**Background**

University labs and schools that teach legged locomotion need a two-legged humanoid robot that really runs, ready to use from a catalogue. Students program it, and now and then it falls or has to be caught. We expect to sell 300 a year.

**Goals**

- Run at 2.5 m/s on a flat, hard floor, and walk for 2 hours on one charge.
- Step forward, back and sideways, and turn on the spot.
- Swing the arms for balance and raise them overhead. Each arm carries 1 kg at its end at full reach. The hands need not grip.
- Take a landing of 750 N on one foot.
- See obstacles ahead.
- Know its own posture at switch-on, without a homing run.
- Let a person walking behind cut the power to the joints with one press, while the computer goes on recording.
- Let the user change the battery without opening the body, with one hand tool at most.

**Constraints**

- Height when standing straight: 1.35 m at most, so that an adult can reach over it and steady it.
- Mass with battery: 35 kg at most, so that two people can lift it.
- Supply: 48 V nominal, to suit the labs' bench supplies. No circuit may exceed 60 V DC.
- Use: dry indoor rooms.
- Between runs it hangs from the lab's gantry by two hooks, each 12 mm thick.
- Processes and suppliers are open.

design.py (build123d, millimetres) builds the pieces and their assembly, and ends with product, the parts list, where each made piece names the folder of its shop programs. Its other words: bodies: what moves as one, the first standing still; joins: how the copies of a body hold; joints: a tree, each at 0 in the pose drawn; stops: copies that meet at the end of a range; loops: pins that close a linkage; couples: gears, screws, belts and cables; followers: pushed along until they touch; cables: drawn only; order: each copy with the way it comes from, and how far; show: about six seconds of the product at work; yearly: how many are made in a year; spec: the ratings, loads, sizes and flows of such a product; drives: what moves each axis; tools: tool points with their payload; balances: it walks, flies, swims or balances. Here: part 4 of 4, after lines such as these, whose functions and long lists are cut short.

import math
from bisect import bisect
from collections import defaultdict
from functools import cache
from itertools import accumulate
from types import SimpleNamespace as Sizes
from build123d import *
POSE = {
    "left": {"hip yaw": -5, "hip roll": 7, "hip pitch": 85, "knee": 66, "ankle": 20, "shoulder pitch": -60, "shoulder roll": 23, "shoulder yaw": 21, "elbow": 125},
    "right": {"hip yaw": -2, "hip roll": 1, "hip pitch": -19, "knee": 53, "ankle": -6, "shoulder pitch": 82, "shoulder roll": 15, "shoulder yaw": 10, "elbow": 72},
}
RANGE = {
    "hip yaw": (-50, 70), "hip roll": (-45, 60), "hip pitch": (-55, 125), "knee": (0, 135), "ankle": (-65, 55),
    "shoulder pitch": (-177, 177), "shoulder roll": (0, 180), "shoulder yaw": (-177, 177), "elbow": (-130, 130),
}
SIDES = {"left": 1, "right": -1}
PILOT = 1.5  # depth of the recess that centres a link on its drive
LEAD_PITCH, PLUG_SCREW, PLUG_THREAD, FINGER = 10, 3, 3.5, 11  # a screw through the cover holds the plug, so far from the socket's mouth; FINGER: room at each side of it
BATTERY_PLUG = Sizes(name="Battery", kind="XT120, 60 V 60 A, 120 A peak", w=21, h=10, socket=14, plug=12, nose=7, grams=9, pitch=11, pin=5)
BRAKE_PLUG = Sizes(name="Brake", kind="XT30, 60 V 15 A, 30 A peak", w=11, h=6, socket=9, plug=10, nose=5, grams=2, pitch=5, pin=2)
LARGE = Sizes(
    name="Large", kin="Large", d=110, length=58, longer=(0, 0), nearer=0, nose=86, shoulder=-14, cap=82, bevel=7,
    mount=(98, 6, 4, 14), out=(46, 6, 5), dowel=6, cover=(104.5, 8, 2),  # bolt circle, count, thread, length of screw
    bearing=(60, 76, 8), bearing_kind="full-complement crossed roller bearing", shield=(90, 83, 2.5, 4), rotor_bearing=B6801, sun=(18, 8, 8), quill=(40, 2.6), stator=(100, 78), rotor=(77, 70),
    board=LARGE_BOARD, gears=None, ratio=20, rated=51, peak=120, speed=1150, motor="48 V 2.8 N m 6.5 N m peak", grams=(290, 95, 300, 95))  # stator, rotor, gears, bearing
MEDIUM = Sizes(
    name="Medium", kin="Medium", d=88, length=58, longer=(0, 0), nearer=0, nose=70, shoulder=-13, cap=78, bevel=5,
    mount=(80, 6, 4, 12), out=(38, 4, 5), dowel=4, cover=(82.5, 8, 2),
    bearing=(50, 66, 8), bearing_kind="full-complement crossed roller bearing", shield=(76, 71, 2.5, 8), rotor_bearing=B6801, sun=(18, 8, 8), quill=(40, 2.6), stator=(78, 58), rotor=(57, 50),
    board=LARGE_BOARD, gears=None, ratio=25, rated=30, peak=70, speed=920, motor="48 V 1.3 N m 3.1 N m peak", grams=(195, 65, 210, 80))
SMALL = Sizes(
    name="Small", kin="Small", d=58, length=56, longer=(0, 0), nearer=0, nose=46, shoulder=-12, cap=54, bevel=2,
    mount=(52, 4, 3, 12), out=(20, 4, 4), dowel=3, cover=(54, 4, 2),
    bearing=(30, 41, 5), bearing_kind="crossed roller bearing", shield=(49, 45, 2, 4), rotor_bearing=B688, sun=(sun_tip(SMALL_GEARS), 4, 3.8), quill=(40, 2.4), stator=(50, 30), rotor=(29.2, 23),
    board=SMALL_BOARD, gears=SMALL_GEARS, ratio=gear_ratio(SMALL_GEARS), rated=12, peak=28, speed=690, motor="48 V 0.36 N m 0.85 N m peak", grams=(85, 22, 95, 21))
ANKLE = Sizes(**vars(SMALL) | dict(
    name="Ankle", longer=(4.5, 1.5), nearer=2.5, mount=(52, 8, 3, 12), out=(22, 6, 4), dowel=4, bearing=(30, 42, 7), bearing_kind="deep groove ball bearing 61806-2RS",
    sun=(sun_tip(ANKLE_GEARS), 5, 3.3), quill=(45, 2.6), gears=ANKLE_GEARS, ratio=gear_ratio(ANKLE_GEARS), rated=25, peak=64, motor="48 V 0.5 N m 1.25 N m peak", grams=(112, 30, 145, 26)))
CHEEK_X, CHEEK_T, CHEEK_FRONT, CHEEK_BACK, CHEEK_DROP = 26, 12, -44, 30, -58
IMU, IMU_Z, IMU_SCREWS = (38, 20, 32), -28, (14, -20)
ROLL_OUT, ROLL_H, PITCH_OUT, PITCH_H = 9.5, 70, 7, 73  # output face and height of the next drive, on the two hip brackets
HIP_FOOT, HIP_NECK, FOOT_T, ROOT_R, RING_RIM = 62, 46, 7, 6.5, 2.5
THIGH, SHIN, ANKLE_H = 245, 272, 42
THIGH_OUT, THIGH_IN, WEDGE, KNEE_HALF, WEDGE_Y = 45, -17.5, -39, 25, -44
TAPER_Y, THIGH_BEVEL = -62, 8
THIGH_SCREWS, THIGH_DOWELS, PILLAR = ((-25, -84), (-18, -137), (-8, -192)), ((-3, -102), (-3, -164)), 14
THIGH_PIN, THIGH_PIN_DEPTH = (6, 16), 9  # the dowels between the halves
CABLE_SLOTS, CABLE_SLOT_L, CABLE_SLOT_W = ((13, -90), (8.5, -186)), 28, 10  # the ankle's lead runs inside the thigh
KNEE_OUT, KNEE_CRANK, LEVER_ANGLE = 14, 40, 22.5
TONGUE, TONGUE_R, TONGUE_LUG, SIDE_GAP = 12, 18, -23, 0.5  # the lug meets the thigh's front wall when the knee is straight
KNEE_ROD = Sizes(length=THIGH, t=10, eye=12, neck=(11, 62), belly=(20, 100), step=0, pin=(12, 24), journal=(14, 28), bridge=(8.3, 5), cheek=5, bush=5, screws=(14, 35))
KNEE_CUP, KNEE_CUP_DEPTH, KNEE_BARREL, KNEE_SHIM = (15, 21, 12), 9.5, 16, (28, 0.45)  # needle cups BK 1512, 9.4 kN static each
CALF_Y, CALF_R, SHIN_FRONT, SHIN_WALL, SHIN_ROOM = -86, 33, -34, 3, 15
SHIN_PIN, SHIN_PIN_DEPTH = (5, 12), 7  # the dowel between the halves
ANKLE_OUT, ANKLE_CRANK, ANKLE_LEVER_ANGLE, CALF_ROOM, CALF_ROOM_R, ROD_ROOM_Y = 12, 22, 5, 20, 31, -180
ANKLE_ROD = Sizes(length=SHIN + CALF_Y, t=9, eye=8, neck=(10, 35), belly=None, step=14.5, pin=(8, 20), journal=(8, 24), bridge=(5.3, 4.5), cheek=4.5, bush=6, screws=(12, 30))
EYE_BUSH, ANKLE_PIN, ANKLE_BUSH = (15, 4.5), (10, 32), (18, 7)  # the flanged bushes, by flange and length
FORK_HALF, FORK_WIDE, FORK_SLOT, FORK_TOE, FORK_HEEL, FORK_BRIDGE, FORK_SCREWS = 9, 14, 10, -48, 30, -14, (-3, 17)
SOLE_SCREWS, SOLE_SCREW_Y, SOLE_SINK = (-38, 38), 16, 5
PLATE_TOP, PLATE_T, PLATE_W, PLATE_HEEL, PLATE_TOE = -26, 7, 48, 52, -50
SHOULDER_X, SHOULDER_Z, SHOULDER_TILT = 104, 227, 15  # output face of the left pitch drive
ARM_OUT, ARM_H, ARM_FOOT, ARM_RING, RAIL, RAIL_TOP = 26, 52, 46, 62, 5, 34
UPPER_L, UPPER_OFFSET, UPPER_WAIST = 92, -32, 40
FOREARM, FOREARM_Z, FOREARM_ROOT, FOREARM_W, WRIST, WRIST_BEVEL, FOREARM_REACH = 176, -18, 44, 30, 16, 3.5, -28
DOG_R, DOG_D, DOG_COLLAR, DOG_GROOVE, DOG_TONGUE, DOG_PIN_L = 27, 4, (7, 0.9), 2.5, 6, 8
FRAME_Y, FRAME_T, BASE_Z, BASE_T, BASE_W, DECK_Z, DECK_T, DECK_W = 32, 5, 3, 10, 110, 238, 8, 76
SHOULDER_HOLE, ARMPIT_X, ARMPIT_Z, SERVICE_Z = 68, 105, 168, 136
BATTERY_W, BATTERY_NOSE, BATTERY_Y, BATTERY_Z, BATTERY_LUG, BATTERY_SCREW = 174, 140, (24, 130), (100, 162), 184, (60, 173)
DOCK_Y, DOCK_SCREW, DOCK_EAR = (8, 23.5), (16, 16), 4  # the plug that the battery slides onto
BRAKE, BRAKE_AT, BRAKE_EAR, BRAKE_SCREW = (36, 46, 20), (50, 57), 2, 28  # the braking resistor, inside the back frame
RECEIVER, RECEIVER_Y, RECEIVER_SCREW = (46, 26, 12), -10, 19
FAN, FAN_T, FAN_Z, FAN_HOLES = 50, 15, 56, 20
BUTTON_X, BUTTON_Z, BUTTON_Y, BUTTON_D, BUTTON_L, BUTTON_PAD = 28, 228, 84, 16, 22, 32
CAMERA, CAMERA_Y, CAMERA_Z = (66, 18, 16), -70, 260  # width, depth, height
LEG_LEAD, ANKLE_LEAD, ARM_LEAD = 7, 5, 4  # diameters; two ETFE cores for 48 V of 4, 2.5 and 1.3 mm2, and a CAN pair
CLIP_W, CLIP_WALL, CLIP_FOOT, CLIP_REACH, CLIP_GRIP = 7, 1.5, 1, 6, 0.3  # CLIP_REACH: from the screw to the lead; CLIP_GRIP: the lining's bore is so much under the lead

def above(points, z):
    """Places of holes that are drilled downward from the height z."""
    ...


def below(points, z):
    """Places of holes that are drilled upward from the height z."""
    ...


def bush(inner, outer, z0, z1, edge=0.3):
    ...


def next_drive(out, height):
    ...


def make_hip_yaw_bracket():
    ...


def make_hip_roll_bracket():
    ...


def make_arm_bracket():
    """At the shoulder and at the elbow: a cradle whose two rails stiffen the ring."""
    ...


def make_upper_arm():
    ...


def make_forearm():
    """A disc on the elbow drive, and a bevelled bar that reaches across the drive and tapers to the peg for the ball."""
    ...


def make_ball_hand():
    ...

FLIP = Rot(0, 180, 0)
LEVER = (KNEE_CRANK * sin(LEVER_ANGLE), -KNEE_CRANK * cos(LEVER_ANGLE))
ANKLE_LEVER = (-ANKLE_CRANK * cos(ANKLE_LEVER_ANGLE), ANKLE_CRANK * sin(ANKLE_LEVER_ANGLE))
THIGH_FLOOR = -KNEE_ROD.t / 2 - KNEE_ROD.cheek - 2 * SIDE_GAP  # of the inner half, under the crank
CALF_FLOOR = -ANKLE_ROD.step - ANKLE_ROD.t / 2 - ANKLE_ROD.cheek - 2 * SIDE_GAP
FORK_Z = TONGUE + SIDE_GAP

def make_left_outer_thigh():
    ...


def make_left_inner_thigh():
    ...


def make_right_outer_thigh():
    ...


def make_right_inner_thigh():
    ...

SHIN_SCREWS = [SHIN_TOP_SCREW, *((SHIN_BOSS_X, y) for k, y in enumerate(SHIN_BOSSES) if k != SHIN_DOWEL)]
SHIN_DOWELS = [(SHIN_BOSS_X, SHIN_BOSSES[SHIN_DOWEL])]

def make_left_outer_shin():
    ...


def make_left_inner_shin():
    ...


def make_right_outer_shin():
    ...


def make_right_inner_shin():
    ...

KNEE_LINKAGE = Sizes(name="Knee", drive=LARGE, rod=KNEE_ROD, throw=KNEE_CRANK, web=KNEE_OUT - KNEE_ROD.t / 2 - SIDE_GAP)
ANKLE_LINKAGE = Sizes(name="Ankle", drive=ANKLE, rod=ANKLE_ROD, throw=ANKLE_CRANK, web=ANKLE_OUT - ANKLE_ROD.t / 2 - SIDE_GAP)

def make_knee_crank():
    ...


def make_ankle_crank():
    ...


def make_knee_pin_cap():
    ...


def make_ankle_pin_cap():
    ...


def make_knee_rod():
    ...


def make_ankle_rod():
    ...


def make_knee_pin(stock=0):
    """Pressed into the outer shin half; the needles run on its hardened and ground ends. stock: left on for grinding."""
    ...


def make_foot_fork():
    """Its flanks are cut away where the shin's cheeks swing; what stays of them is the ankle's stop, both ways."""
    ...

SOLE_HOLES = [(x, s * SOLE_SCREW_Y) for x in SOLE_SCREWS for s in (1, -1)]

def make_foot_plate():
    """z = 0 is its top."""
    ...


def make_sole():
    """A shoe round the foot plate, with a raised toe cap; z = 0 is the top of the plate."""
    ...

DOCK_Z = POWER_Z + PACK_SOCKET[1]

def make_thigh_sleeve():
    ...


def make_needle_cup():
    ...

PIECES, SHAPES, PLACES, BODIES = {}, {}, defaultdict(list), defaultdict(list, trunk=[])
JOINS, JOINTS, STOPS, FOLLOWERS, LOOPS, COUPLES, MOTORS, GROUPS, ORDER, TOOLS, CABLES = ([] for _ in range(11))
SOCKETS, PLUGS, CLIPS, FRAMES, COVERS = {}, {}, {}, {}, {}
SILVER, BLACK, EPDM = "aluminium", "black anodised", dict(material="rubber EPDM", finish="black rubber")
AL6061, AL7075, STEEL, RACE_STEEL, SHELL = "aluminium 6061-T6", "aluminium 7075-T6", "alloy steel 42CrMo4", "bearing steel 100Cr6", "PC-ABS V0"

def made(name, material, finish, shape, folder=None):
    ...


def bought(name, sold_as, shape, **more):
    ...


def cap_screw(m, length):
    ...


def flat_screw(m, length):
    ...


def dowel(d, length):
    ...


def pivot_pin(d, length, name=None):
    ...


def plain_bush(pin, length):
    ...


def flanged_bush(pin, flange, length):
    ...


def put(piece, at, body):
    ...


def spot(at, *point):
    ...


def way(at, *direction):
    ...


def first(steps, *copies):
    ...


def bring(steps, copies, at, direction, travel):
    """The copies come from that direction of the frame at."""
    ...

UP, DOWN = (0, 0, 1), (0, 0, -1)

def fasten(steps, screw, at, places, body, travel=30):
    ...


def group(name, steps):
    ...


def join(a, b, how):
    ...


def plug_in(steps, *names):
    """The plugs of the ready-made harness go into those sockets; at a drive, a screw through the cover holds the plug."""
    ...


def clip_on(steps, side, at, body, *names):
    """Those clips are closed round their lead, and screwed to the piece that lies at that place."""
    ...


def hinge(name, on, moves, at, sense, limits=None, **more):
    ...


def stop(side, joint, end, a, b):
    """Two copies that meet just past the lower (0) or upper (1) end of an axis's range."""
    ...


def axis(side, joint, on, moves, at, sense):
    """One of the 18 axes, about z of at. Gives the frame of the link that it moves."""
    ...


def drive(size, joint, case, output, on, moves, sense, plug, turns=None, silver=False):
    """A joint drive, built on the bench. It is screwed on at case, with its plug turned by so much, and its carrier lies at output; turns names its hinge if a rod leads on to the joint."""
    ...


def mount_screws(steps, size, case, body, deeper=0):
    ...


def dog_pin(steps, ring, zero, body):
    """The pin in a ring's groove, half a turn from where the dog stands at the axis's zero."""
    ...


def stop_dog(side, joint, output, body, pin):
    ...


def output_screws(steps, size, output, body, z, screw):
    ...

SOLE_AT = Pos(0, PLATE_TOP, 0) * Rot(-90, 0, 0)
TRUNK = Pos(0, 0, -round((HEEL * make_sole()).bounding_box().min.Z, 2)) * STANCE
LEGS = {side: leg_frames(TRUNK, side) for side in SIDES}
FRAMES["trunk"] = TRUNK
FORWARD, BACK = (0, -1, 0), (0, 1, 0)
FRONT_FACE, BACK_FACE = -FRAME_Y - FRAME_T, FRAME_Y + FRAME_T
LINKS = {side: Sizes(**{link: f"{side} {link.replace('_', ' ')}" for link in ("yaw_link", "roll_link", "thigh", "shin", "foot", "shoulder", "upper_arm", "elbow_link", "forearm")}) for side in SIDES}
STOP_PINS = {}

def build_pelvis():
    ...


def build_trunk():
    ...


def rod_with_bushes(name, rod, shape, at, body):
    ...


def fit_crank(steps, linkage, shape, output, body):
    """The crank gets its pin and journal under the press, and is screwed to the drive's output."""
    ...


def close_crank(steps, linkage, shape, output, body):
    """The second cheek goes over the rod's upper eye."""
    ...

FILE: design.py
def build_leg(side):
    s, leg, link, turn, hand = SIDES[side], LEGS[side], LINKS[side], POSE[side], side.title()
    outward, inward = (0, 0, s), (0, 0, -s)
    this_hand = Rot(0, 0, 0) if s > 0 else FLIP
    across = lambda z: Pos(0, 0, s * z) * this_hand  # z outward
    heads = lambda points, z: (below if s > 0 else above)(points, s * z)  # screws that go in from the inner side
    shapes = {"left": (make_left_outer_thigh, make_left_inner_thigh, make_left_outer_shin, make_left_inner_shin), "right": (make_right_outer_thigh, make_right_inner_thigh, make_right_outer_shin, make_right_inner_shin)}[side]

    # hip
    steps, lug = [], put(made("Hip yaw bracket", AL7075, SILVER, make_hip_yaw_bracket), leg.yaw, link.yaw_link)
    first(steps, lug)
    clip_on(steps, side, leg.yaw, link.yaw_link, "yaw bracket")  # its screw faces the other hip, so it goes on while the bracket is held beside the hanging harness
    bring(ORDER, group(f"{side} hip yaw bracket", steps), leg.yaw, UP, 20)
    output_screws(ORDER, MEDIUM, leg.yaw, link.yaw_link, FOOT_T, cap_screw(5, 16))
    for end, pin in enumerate(STOP_PINS[f"{side} hip yaw"]):
        stop(side, "hip yaw", end, lug, pin)
    axis(side, "hip roll", link.yaw_link, link.roll_link, leg.roll_case, s)
    bracket = leg.roll * Rot(0, 0, -s * 90)
    bring(ORDER, drive(MEDIUM, f"{side} hip roll", leg.roll_case, bracket, link.yaw_link, link.roll_link, s, plug=s * 60), leg.roll_case, DOWN, 30)
    mount_screws(ORDER, MEDIUM, leg.roll_case, link.yaw_link)
    plug_in(ORDER, f"{side} hip roll")
    clip_on(ORDER, side, COVERS[f"{side} hip roll"], link.yaw_link, "roll cover")
    bring(ORDER, put(made("Hip roll bracket", AL7075, SILVER, make_hip_roll_bracket), bracket, link.roll_link), bracket, UP, 20)
    output_screws(ORDER, MEDIUM, bracket, link.roll_link, FOOT_T, cap_screw(5, 16))
    axis(side, "hip pitch", link.roll_link, link.thigh, leg.hip, -1)
    case, output, steps = bracket * next_drive(PITCH_OUT, PITCH_H), leg.thigh * across(THIGH_IN + PILOT), []
    first(steps, drive(LARGE, f"{side} hip pitch", case, output, link.roll_link, link.thigh, -s, plug=-s * 150))
    plug_in(steps, f"{side} hip pitch")  # its cover faces the other hip, so it is plugged in while it is held beside the hanging harness
    clip_on(steps, side, COVERS[f"{side} hip pitch"], link.roll_link, "pitch cover", "pitch drum")
    ORDER.append({"put": [group(f"{side} hip pitch drive with plug", steps)], "path": [way(case, 0, 0, -22), way(TRUNK, 0, 0, -150)]})
    mount_screws(ORDER, LARGE, case, link.roll_link)

    # frames of the knee and ankle linkages
    knee, ankle = leg.thigh * Pos(0, -THIGH, 0), leg.shin * Pos(0, -SHIN, 0)
    axis(side, "knee", link.thigh, link.shin, knee, 1)
    axis(side, "ankle", link.shin, link.foot, ankle, -1)
    crank_body, rod_body = f"{side} knee crank", f"{side} knee rod"
    knee_crank = leg.thigh * Rot(0, 0, LEVER_ANGLE + turn["knee"])
    knee_rod = knee_crank * Pos(0, -KNEE_CRANK, 0) * Rot(0, 0, -LEVER_ANGLE - turn["knee"])
    hinge(crank_body, link.thigh, crank_body, leg.thigh, 1)
    hinge(rod_body, crank_body, rod_body, knee_rod, 1)
    LOOPS.append({"between": [rod_body, link.shin], "at": spot(leg.shin, *LEVER, 0), "axis": way(leg.shin, *UP)})
    low_crank, low_rod, calf = f"{side} ankle crank", f"{side} ankle rod", leg.shin * Pos(0, CALF_Y, 0)
    ankle_crank = calf * Rot(0, 0, -90 - ANKLE_LEVER_ANGLE - turn["ankle"])
    ankle_rod = ankle_crank * Pos(0, -ANKLE_CRANK, 0) * Rot(0, 0, 90 + ANKLE_LEVER_ANGLE + turn["ankle"])
    hinge(low_crank, link.shin, low_crank, calf, 1)
    hinge(low_rod, low_crank, low_rod, ankle_rod, 1)
    LOOPS.append({"between": [low_rod, link.foot], "at": spot(leg.foot, *ANKLE_LEVER, 0), "axis": way(leg.foot, *UP)})

    def press_in(steps, piece, at, half, body, direction):
        """Bushes and cups go into the limb's halves by their outsides; the pins then slide into them."""
        join(bring(steps, put(piece, at, body), at, direction, 20), half, "press")

    ankle_bush = flanged_bush(ANKLE_PIN[0], *ANKLE_BUSH)
    cup = bought("Needle cup", "drawn cup needle roller bearing BK 1512, closed end, {} x {} x {}".format(*KNEE_CUP), make_needle_cup, grams=13, material="steel", finish="steel")
    shim = bought("Thrust washer", f"PTFE-faced thrust washer {KNEE_BARREL} x {KNEE_SHIM[0]} x {KNEE_SHIM[1]}", lambda: bush(KNEE_BARREL + 0.2, KNEE_SHIM[0], 0, KNEE_SHIM[1], 0.1), material="steel", finish="steel")

    # foot
    foot_steps, sole_at, cheek = [], leg.foot * SOLE_AT, FORK_HALF + 2 * SIDE_GAP
    fork = put(made("Foot fork", AL7075, BLACK, make_foot_fork), leg.foot, link.foot)
    first(foot_steps, fork)
    ankle_pin = bring(foot_steps, put(pivot_pin(*ANKLE_PIN), leg.foot * Pos(0, 0, -ANKLE_PIN[1] / 2), link.foot), leg.foot, UP, 30)
    bring(foot_steps, rod_with_bushes("Ankle rod", ANKLE_ROD, make_ankle_rod, ankle_rod * this_hand, low_rod), ankle_rod, (0, 1, 0), 30)
    toe_pin = bring(foot_steps, put(pivot_pin(ANKLE_ROD.pin[0], 2 * FORK_HALF), leg.foot * Pos(*ANKLE_LEVER, -FORK_HALF), link.foot), leg.foot, UP, 25)
    plate = bring(foot_steps, put(made("Foot plate", AL7075, SILVER, make_foot_plate), sole_at, link.foot), sole_at, DOWN, 10)
    fasten(foot_steps, flat_screw(5, 14), sole_at, below([(x, 0) for x in FORK_SCREWS], -PLATE_T), link.foot)
    sole = bring(foot_steps, put(made("Sole", "rubber NR", "black rubber", make_sole), sole_at, link.foot), sole_at, DOWN, 20)
    fasten(foot_steps, cap_screw(3, 10), sole_at, below(SOLE_HOLES, SOLE_SINK - ANKLE_H - PLATE_TOP), link.foot)
    for a, b, how in ((ankle_pin, fork, "press"), (toe_pin, fork, "press"), (sole, plate, "glue")):
        join(a, b, how)

    # shin
    steps = []
    outer_shin = put(made(f"{hand} outer shin", AL7075, SILVER, shapes[2]), leg.shin, link.shin)
    first(steps, outer_shin)
    press_in(steps, ankle_bush, ankle * across(cheek) * FLIP, outer_shin, link.shin, UP)
    knee_pin = bring(steps, put(made("Knee pin", RACE_STEEL, "steel", make_knee_pin), leg.shin, link.shin), leg.shin, inward, 40)
    pins = bring(steps, [put(pivot_pin(KNEE_ROD.pin[0], 20), leg.shin * Pos(*LEVER, -10), link.shin), put(dowel(*SHIN_PIN), leg.shin * Pos(*SHIN_DOWELS[0], -SHIN_PIN[1] / 2), link.shin)], leg.shin, inward, 20)
    case, output = (at * across(ANKLE_OUT - ANKLE_ROD.step) * FLIP for at in (calf, ankle_crank))
    bring(steps, drive(ANKLE, f"{side} ankle", case, output, link.shin, low_crank, -s, plug=0, turns=low_crank), case, DOWN, 40)
    mount_screws(steps, ANKLE, case, link.shin)
    fit_crank(steps, ANKLE_LINKAGE, make_ankle_crank, output, low_crank)
    bring(steps, group(f"{side} foot", foot_steps), leg.shin, inward, 70)
    close_crank(steps, ANKLE_LINKAGE, make_ankle_pin_cap, output, low_crank)
    bring(steps, rod_with_bushes("Knee rod", KNEE_ROD, make_knee_rod, knee_rod, rod_body), leg.shin, inward, 30)
    inner_steps, inner = [], put(made(f"{hand} inner shin", AL7075, SILVER, shapes[3]), leg.shin, link.shin)
    first(inner_steps, inner)
    press_in(inner_steps, ankle_bush, ankle * across(-cheek), inner, link.shin, UP)
    press_in(inner_steps, plain_bush(ANKLE_ROD.journal[0], ANKLE_ROD.bush), calf * across(CALF_FLOOR - ANKLE_ROD.bush), inner, link.shin, UP)
    bring(steps, group(f"{side} inner shin", inner_steps), leg.shin, inward, 45)
    fasten(steps, cap_screw(4, 25), leg.shin, heads(SHIN_SCREWS, -16.5), link.shin, 45)
    for at in (leg.shin * across(TONGUE), leg.shin * across(-TONGUE) * FLIP):
        bring(steps, put(shim, at, link.shin), at, UP, 15)
    for pin in (knee_pin, *pins):
        join(pin, outer_shin, "press")
    for end in (0, 1):
        stop(side, "ankle", end, fork, outer_shin)
    lower_leg = group(f"{side} shin", steps)

    # thigh
    steps = []
    outer = put(made(f"{hand} outer thigh", AL7075, SILVER, shapes[0]), leg.thigh, link.thigh)
    first(steps, outer)
    slope = (THIGH_OUT - KNEE_HALF) / (THIGH + TAPER_Y)
    grommet = bought("Thigh grommet", f"oblong split cable grommet {CABLE_SLOT_W} x {CABLE_SLOT_L + CABLE_SLOT_W} mm", make_thigh_sleeve, grams=1, **EPDM)
    slots = [leg.thigh * Pos(x, y, 0) * across(THIGH_OUT + slope * (y - TAPER_Y)) * Rot(math.degrees(math.atan(slope)), 0, 0) for x, y in CABLE_SLOTS]
    for copy in bring(steps, [put(grommet, at, link.thigh) for at in slots], leg.thigh, outward, 10):
        join(copy, outer, "glue")
    press_in(steps, cup, knee * across(FORK_Z + 0.1), outer, link.thigh, DOWN)
    for pin in bring(steps, [put(dowel(*THIGH_PIN), leg.thigh * p, link.thigh) for p in above(THIGH_DOWELS, -THIGH_PIN[1] / 2)], leg.thigh, inward, 20):
        join(pin, outer, "press")
    case, output = leg.thigh * across(KNEE_OUT) * FLIP, knee_crank * across(KNEE_OUT) * FLIP
    bring(steps, drive(LARGE, f"{side} knee", case, output, link.thigh, crank_body, -s, plug=s * 120, turns=crank_body), case, DOWN, 45)
    mount_screws(steps, LARGE, case, link.thigh)
    fit_crank(steps, KNEE_LINKAGE, make_knee_crank, output, crank_body)
    bring(steps, lower_leg, leg.thigh, inward, 90)
    close_crank(steps, KNEE_LINKAGE, make_knee_pin_cap, output, crank_body)
    inner_steps, inner = [], put(made(f"{hand} inner thigh", AL7075, SILVER, shapes[1]), leg.thigh, link.thigh)
    first(inner_steps, inner)
    press_in(inner_steps, cup, knee * across(-FORK_Z - 0.1) * FLIP, inner, link.thigh, DOWN)
    press_in(inner_steps, plain_bush(KNEE_ROD.journal[0], KNEE_ROD.bush), leg.thigh * across(THIGH_FLOOR - KNEE_ROD.bush), inner, link.thigh, UP)
    bring(ORDER, group(f"{side} inner thigh", inner_steps), leg.thigh, outward, 50)
    output_screws(ORDER, LARGE, leg.thigh * across(THIGH_IN + PILOT), link.thigh, THIGH_FLOOR - THIGH_IN - PILOT, flat_screw(5, 14))
    bring(ORDER, group(f"{side} leg", steps), leg.thigh, outward, 80)
    fasten(ORDER, cap_screw(5, 20), leg.thigh, heads(THIGH_SCREWS, -10), link.thigh, 55)
    plug_in(ORDER, f"{side} knee", f"{side} ankle")
    clip_on(ORDER, side, leg.thigh, link.thigh, "thigh rim", "upper thigh", "lower thigh")
    clip_on(ORDER, side, leg.shin, link.shin, "shin")
    stop(side, "knee", 0, outer_shin, outer)


def build_arm(side):
    s, link = SIDES[side], LINKS[side]
    bracket, proud, sunk = made("Arm bracket", AL6061, SILVER, make_arm_bracket), cap_screw(4, 16), cap_screw(4, 12)

    def cradle(at, on, joint, moves, start, plug):
        """An arm bracket on the output at, with the next drive in it. Gives the frame of that drive's output."""
        case = at * next_drive(ARM_OUT, ARM_H)
        output = axis(side, joint, on, moves, case * Rot(0, 0, start), s)
        bring(ORDER, put(bracket, at, on), at, UP, 20)
        output_screws(ORDER, SMALL, at, on, FOOT_T, proud)
        steps = []
        first(steps, drive(SMALL, f"{side} {joint}", case, output, on, moves, s, plug, silver=True))
        plug_in(steps, f"{side} {joint}")
        bring(ORDER, group(f"{side} {joint} drive with plug", steps), case, DOWN, 65)
        mount_screws(ORDER, SMALL, case, on)
        return output

    stop_dog(side, "shoulder pitch", FRAMES[link.shoulder], link.shoulder, STOP_PINS[f"{side} shoulder pitch"])
    upper = cradle(FRAMES[link.shoulder], link.shoulder, "shoulder roll", link.upper_arm, s * (90 - SHOULDER_TILT), 0)
    clip_on(ORDER, side, FRAMES[link.shoulder], link.shoulder, "shoulder cradle")
    clip_on(ORDER, side, COVERS[f"{side} shoulder roll"], link.shoulder, "arm cover")
    steps, case = [], upper * next_drive(UPPER_L, UPPER_OFFSET)
    zero = case * Rot(0, 0, -s * 90)
    elbow = axis(side, "shoulder yaw", link.upper_arm, link.elbow_link, zero, s)
    arm = put(made("Upper arm", AL6061, SILVER, make_upper_arm), upper, link.upper_arm)
    first(steps, arm)
    pin = dog_pin(steps, arm, zero, link.upper_arm)
    bring(steps, drive(SMALL, f"{side} shoulder yaw", case, elbow, link.upper_arm, link.elbow_link, s, plug=0, silver=True), case, DOWN, 120)
    mount_screws(steps, SMALL, case, link.upper_arm, DOG_GROOVE)
    plug_in(steps, f"{side} shoulder yaw")  # its cover faces the roll drive, so it is plugged in before the upper arm goes on
    clip_on(steps, side, case, link.upper_arm, "yaw drum in", "yaw drum out")
    bring(ORDER, group(f"{side} upper arm", steps), upper, UP, 90)
    output_screws(ORDER, SMALL, upper, link.upper_arm, FOOT_T - 4, sunk)
    stop_dog(side, "shoulder yaw", elbow, link.elbow_link, pin)
    fore = cradle(elbow, link.elbow_link, "elbow", link.forearm, 0, s * 90)
    clip_on(ORDER, side, elbow, link.elbow_link, "elbow cradle")
    forearm = put(made("Forearm", AL6061, SILVER, make_forearm), fore, link.forearm)
    ORDER.append({"put": [forearm], "path": [way(fore, 0, 0, 8), way(fore, 0, -70, 0)]})
    output_screws(ORDER, SMALL, fore, link.forearm, FOOT_T - 4, sunk)
    hand = fore * Pos(0, -FOREARM, FOREARM_Z) * Rot(-90, 0, 0)
    ball = bring(ORDER, put(made("Ball hand", "rubber NR", "black rubber", make_ball_hand), hand, link.forearm), hand, DOWN, 25)
    join(ball, forearm, "glue")
    TOOLS.append({"on": ball, "at": spot(hand, 0, 0, 0), "payload_kg": 1})


build_pelvis()
build_trunk()
for each_side in SIDES:
    build_leg(each_side)
    build_arm(each_side)


# ================================================================ harness
def terminal(name, x=0):
    """Where a lead leaves a plug, x from its middle."""
    body, at = PLUGS[name]
    return body, at * Pos(x, 0, 0)


def moulded_exit(name, x, z, turn):
    """Where a lead is moulded out of a drive's plug at right angles, next to the plug's end; z: 1 or -1 at its broad faces."""
    (body, at), half = PLUGS[name], SOCKETS[name].kind.h / 2
    return body, at * Pos(x, -half, z * half) * turn


def flank_terminal(name, s):
    """The lead runs round the drum."""
    return moulded_exit(name, s * SOCKETS[name].kind.w / 2, 0, Rot(0, 0, -s * 90))


def drum_terminal(name, x=0):
    """The lead runs along the drum."""
    return moulded_exit(name, x, -1, Rot(-90, 0, 0))


def cover_terminal(name, x):
    """The lead runs over the cover."""
    return moulded_exit(name, x, 1, Rot(90, 0, 0))


def clipped(name, sense=1):
    """Where a lead enters and leaves a clip; sense: along or against the clip's y on the left side."""
    body, eye = CLIPS[name]
    along = eye if sense == SIDES[name.split()[0]] else eye * Rot(0, 0, 180)
    return [(body, along * Pos(0, y)) for y in (-CLIP_W / 2, CLIP_W / 2)]


def outlet(x, y, z, direction):
    """Where a lead passes a wall of the trunk, or leaves one of its units, in that direction."""
    return "trunk", TRUNK * Plane((x, y, z), z_dir=direction).location * Rot(90, 0, 0)


def cable(d, *stations):
    """A lead from terminal to terminal, through outlets and through points (link, x, y, z)."""
    spots = [s[1].position if len(s) == 2 else (FRAMES[s[0]] * Pos(*s[1:])).position for s in stations]
    through = []
    for k, (station, p) in enumerate(zip(stations, spots)):
        if len(station) == 2:
            heading = Vector(way(station[1], 0, -1 if k == len(spots) - 1 else 1, 0))
        else:
            before, after = p - spots[k - 1], spots[k + 1] - p
            heading = (before / before.length ** 2 + after / after.length ** 2).normalized()
        through.append([station[0], [round(v, 2) for v in p], [round(v, 4) for v in heading]])
    CABLES.append({"d": d, "finish": "black rubber", "through": through})


PACK_CORE, BRAKE_CORE, DATA_LEAD, USB_LEAD, WIRE = 7, 3, 5, 3, 1.2  # the pack's cores have 16 mm2, the resistor's 2.5
FIRST, SECOND = -LEAD_PITCH / 2, LEAD_PITCH / 2  # the two leads of a drive's plug

# A lead that crosses an axis is free only between two clips. This service loop is marked on it, alike for both sides, and a little longer than the whole range needs:
# hip yaw 160, hip roll 150, hip pitch 225, knee 73, shoulder pitch 170 from the armpit's grommet, shoulder roll 95
SERVICE_LOOPS = {
    "left": {
        "hip yaw": [("trunk", 138, 48, -72), ("trunk", 149, 54, -80), ("left yaw link", 76, -42, 53), ("left yaw link", 66, -48, 74), ("left yaw link", 47, -52, 83)],
        "hip roll": [("left yaw link", -42, 5, 114), ("left yaw link", -40, 22, 133), ("left roll link", -51, -62, 34), ("left roll link", -54, -50, 54), ("left roll link", -56, -29, 64)],
        "hip pitch": [("left roll link", -5, -83, 73), ("left roll link", 9, -101, 97), ("left thigh", 106, 21, -15), ("left thigh", 90, -26, -20), ("left thigh", 65, -44, -5)],
        "knee": [("left thigh", -8, -237, 30), ("left shin", -13, -7, 29)],
        "shoulder pitch": [("trunk", 149, 31, 163), ("left shoulder", -79, 20, 24)],
        "shoulder roll": [("left shoulder", -19, -41, 52)],
        "shoulder yaw": [("left upper arm", -32, 108, -75), ("left upper arm", -45, 100, -94), ("left elbow link", -61, -26, -14)],
    },
    "right": {
        "hip yaw": [("trunk", -133, 47, -70), ("trunk", -149, 56, -80), ("right yaw link", -77, -41, 51), ("right yaw link", -66, -48, 74), ("right yaw link", -48, -52, 82)],
        "hip roll": [("right yaw link", 43, 7, 114), ("right yaw link", 43, 23, 131), ("right roll link", 49, -64, 37), ("right roll link", 54, -49, 56), ("right roll link", 56, -30, 63)],
        "hip pitch": [("right roll link", 27, -73, 54), ("right roll link", 34, -100, 32), ("right thigh", 97, -98, 33), ("right thigh", 81, -96, 5), ("right thigh", 57, -67, -8)],
        "knee": [("right thigh", -9, -242, -30), ("right shin", -15, -8, -29)],
        "shoulder pitch": [("trunk", -166, -39, 155), ("right shoulder", 62, -62, 43)],
        "shoulder roll": [("right shoulder", 15, -42, 50)],
        "shoulder yaw": [("right upper arm", 44, 106, -60), ("right upper arm", 59, 101, -81), ("right elbow link", 51, -38, -17)],
    },
}


def limb_leads(side):
    """From drive to drive. Outside its service loop each lead lies along its link, or inside the thigh."""
    s, link, loops = SIDES[side], LINKS[side], SERVICE_LOOPS[side]
    cable(LEG_LEAD, drum_terminal(f"{side} hip yaw"), *clipped(f"{side} yoke"), *loops["hip yaw"],
          *clipped(f"{side} roll cover"), (link.yaw_link, -s * 21, -54, 91), (link.yaw_link, -s * 37, -52, 89), (link.yaw_link, -s * 52, -46, 75), flank_terminal(f"{side} hip roll", s))
    cable(LEG_LEAD, drum_terminal(f"{side} hip roll"), (link.yaw_link, -s * 48, -19, 54), (link.yaw_link, -s * 50, -14, 64), *clipped(f"{side} yaw bracket"), *loops["hip roll"],
          *clipped(f"{side} pitch cover"), (link.roll_link, -s * 56, 23, 100), (link.roll_link, -s * 50, 10, 130), flank_terminal(f"{side} hip pitch", -s))
    cable(LEG_LEAD, flank_terminal(f"{side} hip pitch", s), *clipped(f"{side} pitch drum"), *loops["hip pitch"], *clipped(f"{side} thigh rim", -1), drum_terminal(f"{side} knee", s * FIRST))
    cable(ANKLE_LEAD, terminal(f"{side} knee", s * SECOND), (link.thigh, 62, -57, s * 57), (link.thigh, 55, -64, s * 52), *clipped(f"{side} upper thigh"), (link.thigh, 13, -99, s * 41),
          (link.thigh, 15, -109, s * 28), (link.thigh, 9, -165, s * 19), (link.thigh, 7, -196, s * 34), *clipped(f"{side} lower thigh"), *loops["knee"], *clipped(f"{side} shin", -1),
          (link.shin, -12, -47, s * 35), drum_terminal(f"{side} ankle", s * FIRST))
    cable(ARM_LEAD, terminal(f"{side} shoulder pitch", s * SECOND), ("trunk", s * 71, 3, 170), *clipped(f"{side} frame", -1), outlet(s * ARMPIT_X, 0, ARMPIT_Z, (s, 0, 0)), *loops["shoulder pitch"],
          *clipped(f"{side} shoulder cradle", -1), flank_terminal(f"{side} shoulder roll", s))
    cable(ARM_LEAD, cover_terminal(f"{side} shoulder roll", s * FIRST), (link.shoulder, s * 12, -40, 18), (link.shoulder, s * 23, -42, 21), (link.shoulder, s * 30, -38, 31),
          *clipped(f"{side} arm cover", -1), *loops["shoulder roll"], *clipped(f"{side} yaw drum in"), (link.upper_arm, s * 16, 84, -62), (link.upper_arm, s * 2, 77, -69), (link.upper_arm, 0, 69, -70),
          drum_terminal(f"{side} shoulder yaw", s * FIRST))
    cable(ARM_LEAD, flank_terminal(f"{side} shoulder yaw", s), (link.upper_arm, -s * 22, 48, -62), *clipped(f"{side} yaw drum out", -1), *loops["shoulder yaw"], *clipped(f"{side} elbow cradle", -1),
          flank_terminal(f"{side} elbow", -s))


cable(LEG_LEAD, terminal("left leg"), ("trunk", 12, 16, 31), ("trunk", 0, 16, 5), ("trunk", -1, 24, -18), *clipped("left cheek", -1), flank_terminal("left hip yaw", -1))
cable(LEG_LEAD, terminal("right leg"), ("trunk", -11, 17, 21), ("trunk", -7, 9, -1), ("trunk", -27, -27, -75), *clipped("right hip drum front", -1), *clipped("right hip drum side", -1),
      flank_terminal("right hip yaw", -1))
cable(ARM_LEAD, terminal("left arm"), ("trunk", 92, -48, 112), ("trunk", 76, -38, 147), ("trunk", 73, -34, 151), terminal("left shoulder pitch", FIRST))
cable(ARM_LEAD, terminal("right arm"), ("trunk", -92, -49, 113), ("trunk", -77, -41, 148), ("trunk", -69, -14, 161), terminal("right shoulder pitch", SECOND))
for each_side in SIDES:
    limb_leads(each_side)
for x in (BATTERY_PLUG.pitch / 2, -BATTERY_PLUG.pitch / 2):
    cable(PACK_CORE, terminal("battery", x), outlet(x, DOCK_Y[0], DOCK_Z, FORWARD))
cable(BRAKE_CORE, terminal("brake", BRAKE_PLUG.pitch / 2), ("trunk", -6, 7, 74), outlet(BRAKE[0] / 2 - BRAKE_AT[0], FRAME_Y - BRAKE[2] / 2, BRAKE_AT[1] + 18, (1, 0, 0)))
cable(BRAKE_CORE, terminal("brake", -BRAKE_PLUG.pitch / 2), ("trunk", -5, -7, 72), outlet(BRAKE[0] / 2 - BRAKE_AT[0], FRAME_Y - BRAKE[2] / 2, BRAKE_AT[1] + 12, (1, 0, 0)))
cable(DATA_LEAD, terminal("computer"), ("trunk", -20, 10, 120), ("trunk", -17, 21, 142), ("trunk", -18, 8, 160), terminal("power"))
cable(USB_LEAD, terminal("inertial sensor"), ("trunk", 25, -10, 158), ("trunk", 39, -10, 102), ("trunk", 29, -7, 53), ("trunk", 12, -1, 12), ("trunk", 8, -3, -2), outlet(2, CHEEK_FRONT + IMU[1], IMU_Z, BACK))
cable(USB_LEAD, terminal("receiver"), ("trunk", 5, -14, 148), outlet(14, RECEIVER_Y, BATTERY_Z[0] + RECEIVER[2], UP))
cable(USB_LEAD, terminal("camera"), outlet(0, CAMERA_Y + CAMERA[1] - 2, CAMERA_Z - CAMERA[2] / 2, DOWN))
cable(USB_LEAD, terminal("service"), ("trunk", -37, -2, 166), ("trunk", -67, 6, 145), outlet(1 - ARMPIT_X, 0, SERVICE_Z, (-1, 0, 0)), ("trunk", -126, 10, 133), ("trunk", -135, 46, 119), terminal("service plug"))
cable(WIRE, terminal("fan", 1), ("trunk", 37, -8, 98), ("trunk", 41, 13, 71), ("trunk", 40, 35, 58), ("trunk", 34, 44, 57), outlet(FAN / 2, BACK_FACE + 10, FAN_Z + 1.5, (1, 0, 0)))
cable(WIRE, terminal("fan", -1), ("trunk", 38, -7, 103), ("trunk", 39, 13, 70), ("trunk", 41, 34, 56), ("trunk", 34, 44, 55), outlet(FAN / 2, BACK_FACE + 10, FAN_Z - 1.5, (1, 0, 0)))
cable(WIRE, terminal("panel", 3), ("trunk", 47, 3, 127), ("trunk", 63, 14, 171), ("trunk", -16, 5, 201), ("trunk", 28, 44, 227), outlet(BUTTON_X + 2, BUTTON_Y - BUTTON_L, BUTTON_Z, FORWARD))
cable(WIRE, terminal("panel", 1), ("trunk", 46, 5, 127), ("trunk", 61, 15, 169), ("trunk", -17, 1, 200), ("trunk", 23, 41, 224), outlet(BUTTON_X - 2, BUTTON_Y - BUTTON_L, BUTTON_Z, FORWARD))
cable(WIRE, terminal("panel", -1), ("trunk", 43, 9, 121), ("trunk", 63, 18, 175), ("trunk", 10, -3, 205), ("trunk", -32, 33, 230), outlet(-BUTTON_X + 2, BUTTON_Y - BUTTON_L, BUTTON_Z, FORWARD))
cable(WIRE, terminal("panel", -3), ("trunk", 40, 9, 122), ("trunk", 62, 21, 176), ("trunk", 5, -5, 201), ("trunk", -31, 35, 226), outlet(-BUTTON_X - 2, BUTTON_Y - BUTTON_L, BUTTON_Z, FORWARD))


def stride(lead):
    return {f"{side} {joint}": POSE["left" if side == lead else "right"][joint] - POSE[side][joint] for side in SIDES for joint in RANGE}

def passing(swing):
    arm = {"shoulder pitch": 5, "shoulder roll": 26, "shoulder yaw": 0, "elbow": 90}
    legs = {True: {"hip yaw": 4, "hip roll": 6, "hip pitch": 55, "knee": 120, "ankle": -20}, False: {"hip yaw": 0, "hip roll": 0, "hip pitch": 62, "knee": 92, "ankle": 22}}
    return {f"{side} {joint}": {**arm, **legs[side == swing]}[joint] - POSE[side][joint] for side in SIDES for joint in RANGE}


SHOW = [{"move": move, "seconds": 0.5} for move in 3 * [passing("right"), stride("right"), passing("left"), stride("left")]]


def copies(piece):
    shape = SHAPES[piece]()
    return [at * shape for at in PLACES[piece]]


if __name__ == "__main__":
    assembly = Compound(children=[
        *copies("Yoke"),  # Yoke
        *copies("Pelvis cheek"),  # Pelvis cheek
        *copies("Screw M5x14"),  # Screw M5x14
        *copies("Apron"),  # Apron
        *copies("Inertial sensor"),  # Inertial sensor
        *copies("Screw M3x8"),  # Screw M3x8
        *copies("Screw M4x12"),  # Screw M4x12
        *copies("Medium drive housing"),  # Medium drive housing
        *copies("Medium output bearing inner ring"),  # Medium output bearing inner ring
        *copies("Medium output bearing outer ring"),  # Medium output bearing outer ring
        *copies("Medium ring gear"),  # Medium ring gear
        *copies("Medium planet carrier"),  # Medium planet carrier
        *copies("Medium bearing shield"),  # Medium bearing shield
        *copies("Bearing 6801 inner ring"),  # Bearing 6801 inner ring
        *copies("Bearing 6801 outer ring"),  # Bearing 6801 outer ring
        *copies("Medium rotor shaft"),  # Medium rotor shaft
        *copies("Medium rotor"),  # Medium rotor
        *copies("Medium sun gear"),  # Medium sun gear
        *copies("Encoder magnet"),  # Encoder magnet
        *copies("Screw M2.5x8"),  # Screw M2.5x8
        *copies("Medium stator"),  # Medium stator
        *copies("Encoder quill"),  # Encoder quill
        *copies("Output magnet"),  # Output magnet
        *copies("Large driver board"),  # Large driver board
        *copies("Large drive socket"),  # Large drive socket
        *copies("Large motor socket"),  # Large motor socket
        *copies("Medium drive cover"),  # Medium drive cover
        *copies("Large heat pad"),  # Large heat pad
        *copies("Screw M2x5"),  # Screw M2x5
        *copies("Screw M2x8"),  # Screw M2x8
        *copies("Medium wiper"),  # Medium wiper
        *copies("Medium clamp ring"),  # Medium clamp ring
        *copies("Dowel 4x10"),  # Dowel 4x10
        *copies("Hardened pin 6x18"),  # Hardened pin 6x18
        *copies("Base plate"),  # Base plate
        *copies("Harness grommet"),  # Harness grommet
        *copies("Front frame"),  # Front frame
        *copies("Battery tray"),  # Battery tray
        *copies("Radio receiver"),  # Radio receiver
        *copies("Screw M3x10"),  # Screw M3x10
        *copies("Battery dock"),  # Battery dock
        *copies("Neck deck"),  # Neck deck
        *copies("Neck post"),  # Neck post
        *copies("Screw M4x16"),  # Screw M4x16
        *copies("Shoulder mount"),  # Shoulder mount
        *copies("Hardened pin 4x8"),  # Hardened pin 4x8
        *copies("Arm drive housing"),  # Arm drive housing
        *copies("Small output bearing inner ring"),  # Small output bearing inner ring
        *copies("Small output bearing outer ring"),  # Small output bearing outer ring
        *copies("Small ring gear"),  # Small ring gear
        *copies("Small planet carrier"),  # Small planet carrier
        *copies("Small bearing shield"),  # Small bearing shield
        *copies("Bearing 688 inner ring"),  # Bearing 688 inner ring
        *copies("Bearing 688 outer ring"),  # Bearing 688 outer ring
        *copies("Small rotor shaft"),  # Small rotor shaft
        *copies("Small rotor"),  # Small rotor
        *copies("Small sun gear"),  # Small sun gear
        *copies("Small stator"),  # Small stator
        *copies("Small driver board"),  # Small driver board
        *copies("Drive socket"),  # Drive socket
        *copies("Small motor socket"),  # Small motor socket
        *copies("Arm drive cover"),  # Arm drive cover
        *copies("Small heat pad"),  # Small heat pad
        *copies("Small wiper"),  # Small wiper
        *copies("Small clamp ring"),  # Small clamp ring
        *copies("Dowel 3x10"),  # Dowel 3x10
        *copies("Board spacer"),  # Board spacer
        *copies("Power board"),  # Power board
        *copies("Leg socket"),  # Leg socket
        *copies("Battery socket"),  # Battery socket
        *copies("Data socket"),  # Data socket
        *copies("Brake socket"),  # Brake socket
        *copies("Fan socket"),  # Fan socket
        *copies("Panel socket"),  # Panel socket
        *copies("Contactor"),  # Contactor
        *copies("Screw M3x12"),  # Screw M3x12
        *copies("Computer"),  # Computer
        *copies("Data plug"),  # Data plug
        *copies("USB plug"),  # USB plug
        *copies("Battery plug"),  # Battery plug
        *copies("Leg plug"),  # Leg plug
        *copies("Large drive plug"),  # Large drive plug
        *copies("Drive plug"),  # Drive plug
        *copies("Lead clip 7"),  # Lead clip 7
        *copies("Lead clip 5"),  # Lead clip 5
        *copies("Lead clip 4"),  # Lead clip 4
        *copies("Standoff"),  # Standoff
        *copies("Back frame"),  # Back frame
        *copies("Braking resistor"),  # Braking resistor
        *copies("Screw M3x6"),  # Screw M3x6
        *copies("Fan lead grommet"),  # Fan lead grommet
        *copies("Fan"),  # Fan
        *copies("Screw M3x20"),  # Screw M3x20
        *copies("Brake plug"),  # Brake plug
        *copies("Fan plug"),  # Fan plug
        *copies("Collar"),  # Collar
        *copies("Depth camera"),  # Depth camera
        *copies("Eye bolt"),  # Eye bolt
        *copies("Grommet"),  # Grommet
        *copies("Chest shell"),  # Chest shell
        *copies("Back shell"),  # Back shell
        *copies("Stop button"),  # Stop button
        *copies("Power button"),  # Power button
        *copies("Panel nut"),  # Panel nut
        *copies("Panel plug"),  # Panel plug
        *copies("Battery"),  # Battery
        *copies("Service plug"),  # Service plug
        *copies("Skull shell"),  # Skull shell
        *copies("Face shell"),  # Face shell
        *copies("Hip yaw bracket"),  # Hip yaw bracket
        *copies("Screw M5x16"),  # Screw M5x16
        *copies("Hip roll bracket"),  # Hip roll bracket
        *copies("Large drive housing"),  # Large drive housing
        *copies("Large output bearing inner ring"),  # Large output bearing inner ring
        *copies("Large output bearing outer ring"),  # Large output bearing outer ring
        *copies("Large ring gear"),  # Large ring gear
        *copies("Large planet carrier"),  # Large planet carrier
        *copies("Large bearing shield"),  # Large bearing shield
        *copies("Large rotor shaft"),  # Large rotor shaft
        *copies("Large rotor"),  # Large rotor
        *copies("Large sun gear"),  # Large sun gear
        *copies("Large stator"),  # Large stator
        *copies("Large drive cover"),  # Large drive cover
        *copies("Long drive plug"),  # Long drive plug
        *copies("Large wiper"),  # Large wiper
        *copies("Large clamp ring"),  # Large clamp ring
        *copies("Dowel 6x10"),  # Dowel 6x10
        *copies("Screw M4x14"),  # Screw M4x14
        *copies("Flanged bush 10x12"),  # Flanged bush 10x12
        *copies("Needle cup"),  # Needle cup
        *copies("Thrust washer"),  # Thrust washer
        *copies("Foot fork"),  # Foot fork
        *copies("Hardened pin 10x32"),  # Hardened pin 10x32
        *copies("Ankle rod"),  # Ankle rod
        *copies("Flanged bush 8x10"),  # Flanged bush 8x10
        *copies("Hardened pin 8x18"),  # Hardened pin 8x18
        *copies("Foot plate"),  # Foot plate
        *copies("Countersunk screw M5x14"),  # Countersunk screw M5x14
        *copies("Sole"),  # Sole
        *copies("Left outer shin"),  # Left outer shin
        *copies("Knee pin"),  # Knee pin
        *copies("Hardened pin 12x20"),  # Hardened pin 12x20
        *copies("Dowel 5x12"),  # Dowel 5x12
        *copies("Ankle drive housing"),  # Ankle drive housing
        *copies("Ankle output bearing inner ring"),  # Ankle output bearing inner ring
        *copies("Ankle output bearing outer ring"),  # Ankle output bearing outer ring
        *copies("Ankle ring gear"),  # Ankle ring gear
        *copies("Ankle planet carrier"),  # Ankle planet carrier
        *copies("Ankle rotor shaft"),  # Ankle rotor shaft
        *copies("Ankle rotor"),  # Ankle rotor
        *copies("Ankle sun gear"),  # Ankle sun gear
        *copies("Ankle stator"),  # Ankle stator
        *copies("Ankle encoder quill"),  # Ankle encoder quill
        *copies("Ankle clamp ring"),  # Ankle clamp ring
        *copies("Small drive cover"),  # Small drive cover
        *copies("Ankle crank"),  # Ankle crank
        *copies("Ankle crank pin"),  # Ankle crank pin
        *copies("Ankle crank journal"),  # Ankle crank journal
        *copies("Ankle pin cap"),  # Ankle pin cap
        *copies("Countersunk screw M4x30"),  # Countersunk screw M4x30
        *copies("Knee rod"),  # Knee rod
        *copies("Bush 12x14x10"),  # Bush 12x14x10
        *copies("Left inner shin"),  # Left inner shin
        *copies("Bush 8x10x6"),  # Bush 8x10x6
        *copies("Screw M4x25"),  # Screw M4x25
        *copies("Left outer thigh"),  # Left outer thigh
        *copies("Thigh grommet"),  # Thigh grommet
        *copies("Dowel 6x16"),  # Dowel 6x16
        *copies("Knee crank"),  # Knee crank
        *copies("Knee crank pin"),  # Knee crank pin
        *copies("Knee crank journal"),  # Knee crank journal
        *copies("Knee pin cap"),  # Knee pin cap
        *copies("Countersunk screw M5x35"),  # Countersunk screw M5x35
        *copies("Left inner thigh"),  # Left inner thigh
        *copies("Bush 14x16x5"),  # Bush 14x16x5
        *copies("Screw M5x20"),  # Screw M5x20
        *copies("Arm bracket"),  # Arm bracket
        *copies("Stop dog"),  # Stop dog
        *copies("Upper arm"),  # Upper arm
        *copies("Forearm"),  # Forearm
        *copies("Ball hand"),  # Ball hand
        *copies("Right outer shin"),  # Right outer shin
        *copies("Right inner shin"),  # Right inner shin
        *copies("Right outer thigh"),  # Right outer thigh
        *copies("Right inner thigh"),  # Right inner thigh
    ])

product = {
    "name": "Noetix N2 running humanoid robot",
    "yearly": 300,
    "pieces": PIECES,
    "bodies": dict(BODIES),
    "joins": JOINS,
    "joints": JOINTS,
    "stops": STOPS,
    "followers": FOLLOWERS,
    "loops": LOOPS,
    "couples": COUPLES,
    "drives": MOTORS,
    "tools": TOOLS,
    "balances": True,
    # Rails: PACK 48 V 60 A (120 A peak) from the battery, through its own fuse and protection and the dock that it slides onto, to the power board.
    #   DRIVES 48 V: PACK behind a contactor, whose coil is fed through the stop button and switched by the computer. Before it closes, the computer fills
    #     the drivers' capacitors through 10 ohm; the stop button cuts that way too. The computer reads the button and the rail, so it sees a welded contact.
    #     From 57 V a chopper puts the braking resistor (2.2 ohm, 1.5 kW) across the rail, so a landing with a full pack or an open contactor is safe.
    #     Blade fuses: 60 A for each leg (hip pitch and knee take 47 A at their rating, and 108 A for the 0.2 s of a push-off) and 15 A for each arm.
    #     The computer shares the pack's 120 A out among the drives.
    #   12 V 2.5 A: converter on the power board, switched by the power button alone; feeds the computer (25 W), the fan (1.5 W) and the contactor's coil (2 W).
    #   5 V: the computer's USB ports; feed inertial sensor, radio receiver and depth camera, and take the service lead.
    #   10 V and 3.3 V: made on each driver board, for its gate drivers, controller, angle sensors and CAN port.
    # Each limb is one chain of 48 V and CAN from the power board: hip yaw, hip roll, hip pitch, knee, ankle; shoulder pitch, roll, yaw, elbow.
    #   The chain is spliced in each plug's body, and the last plug holds the bus's terminator. A screw holds each plug in its drive.
    # Each motor has five pins, for its phases and its thermistor, which enter a socket of the driver board as the cover goes on.
    #   The board reads two magnets, the rotor's and the output's, so each joint knows its angle at switch-on. There are no brakes: the robot sinks down when the drives are cut.
    # The four CAN buses and the contactor's four signals reach the computer in its supply lead. Fan, braking resistor and the two buttons have their own plugs.
    "cables": CABLES,
    "order": GROUPS + ORDER,
    "show": SHOW,
    "spec": {"grams": 30000, "volts": 48, "run_hours": 2,  # with the battery; hours of walking
             "loads": [{"on": "Sole-1", "newtons": 750, "way": [0, 0, 1]}]},  # a landing with two and a half times its weight
}
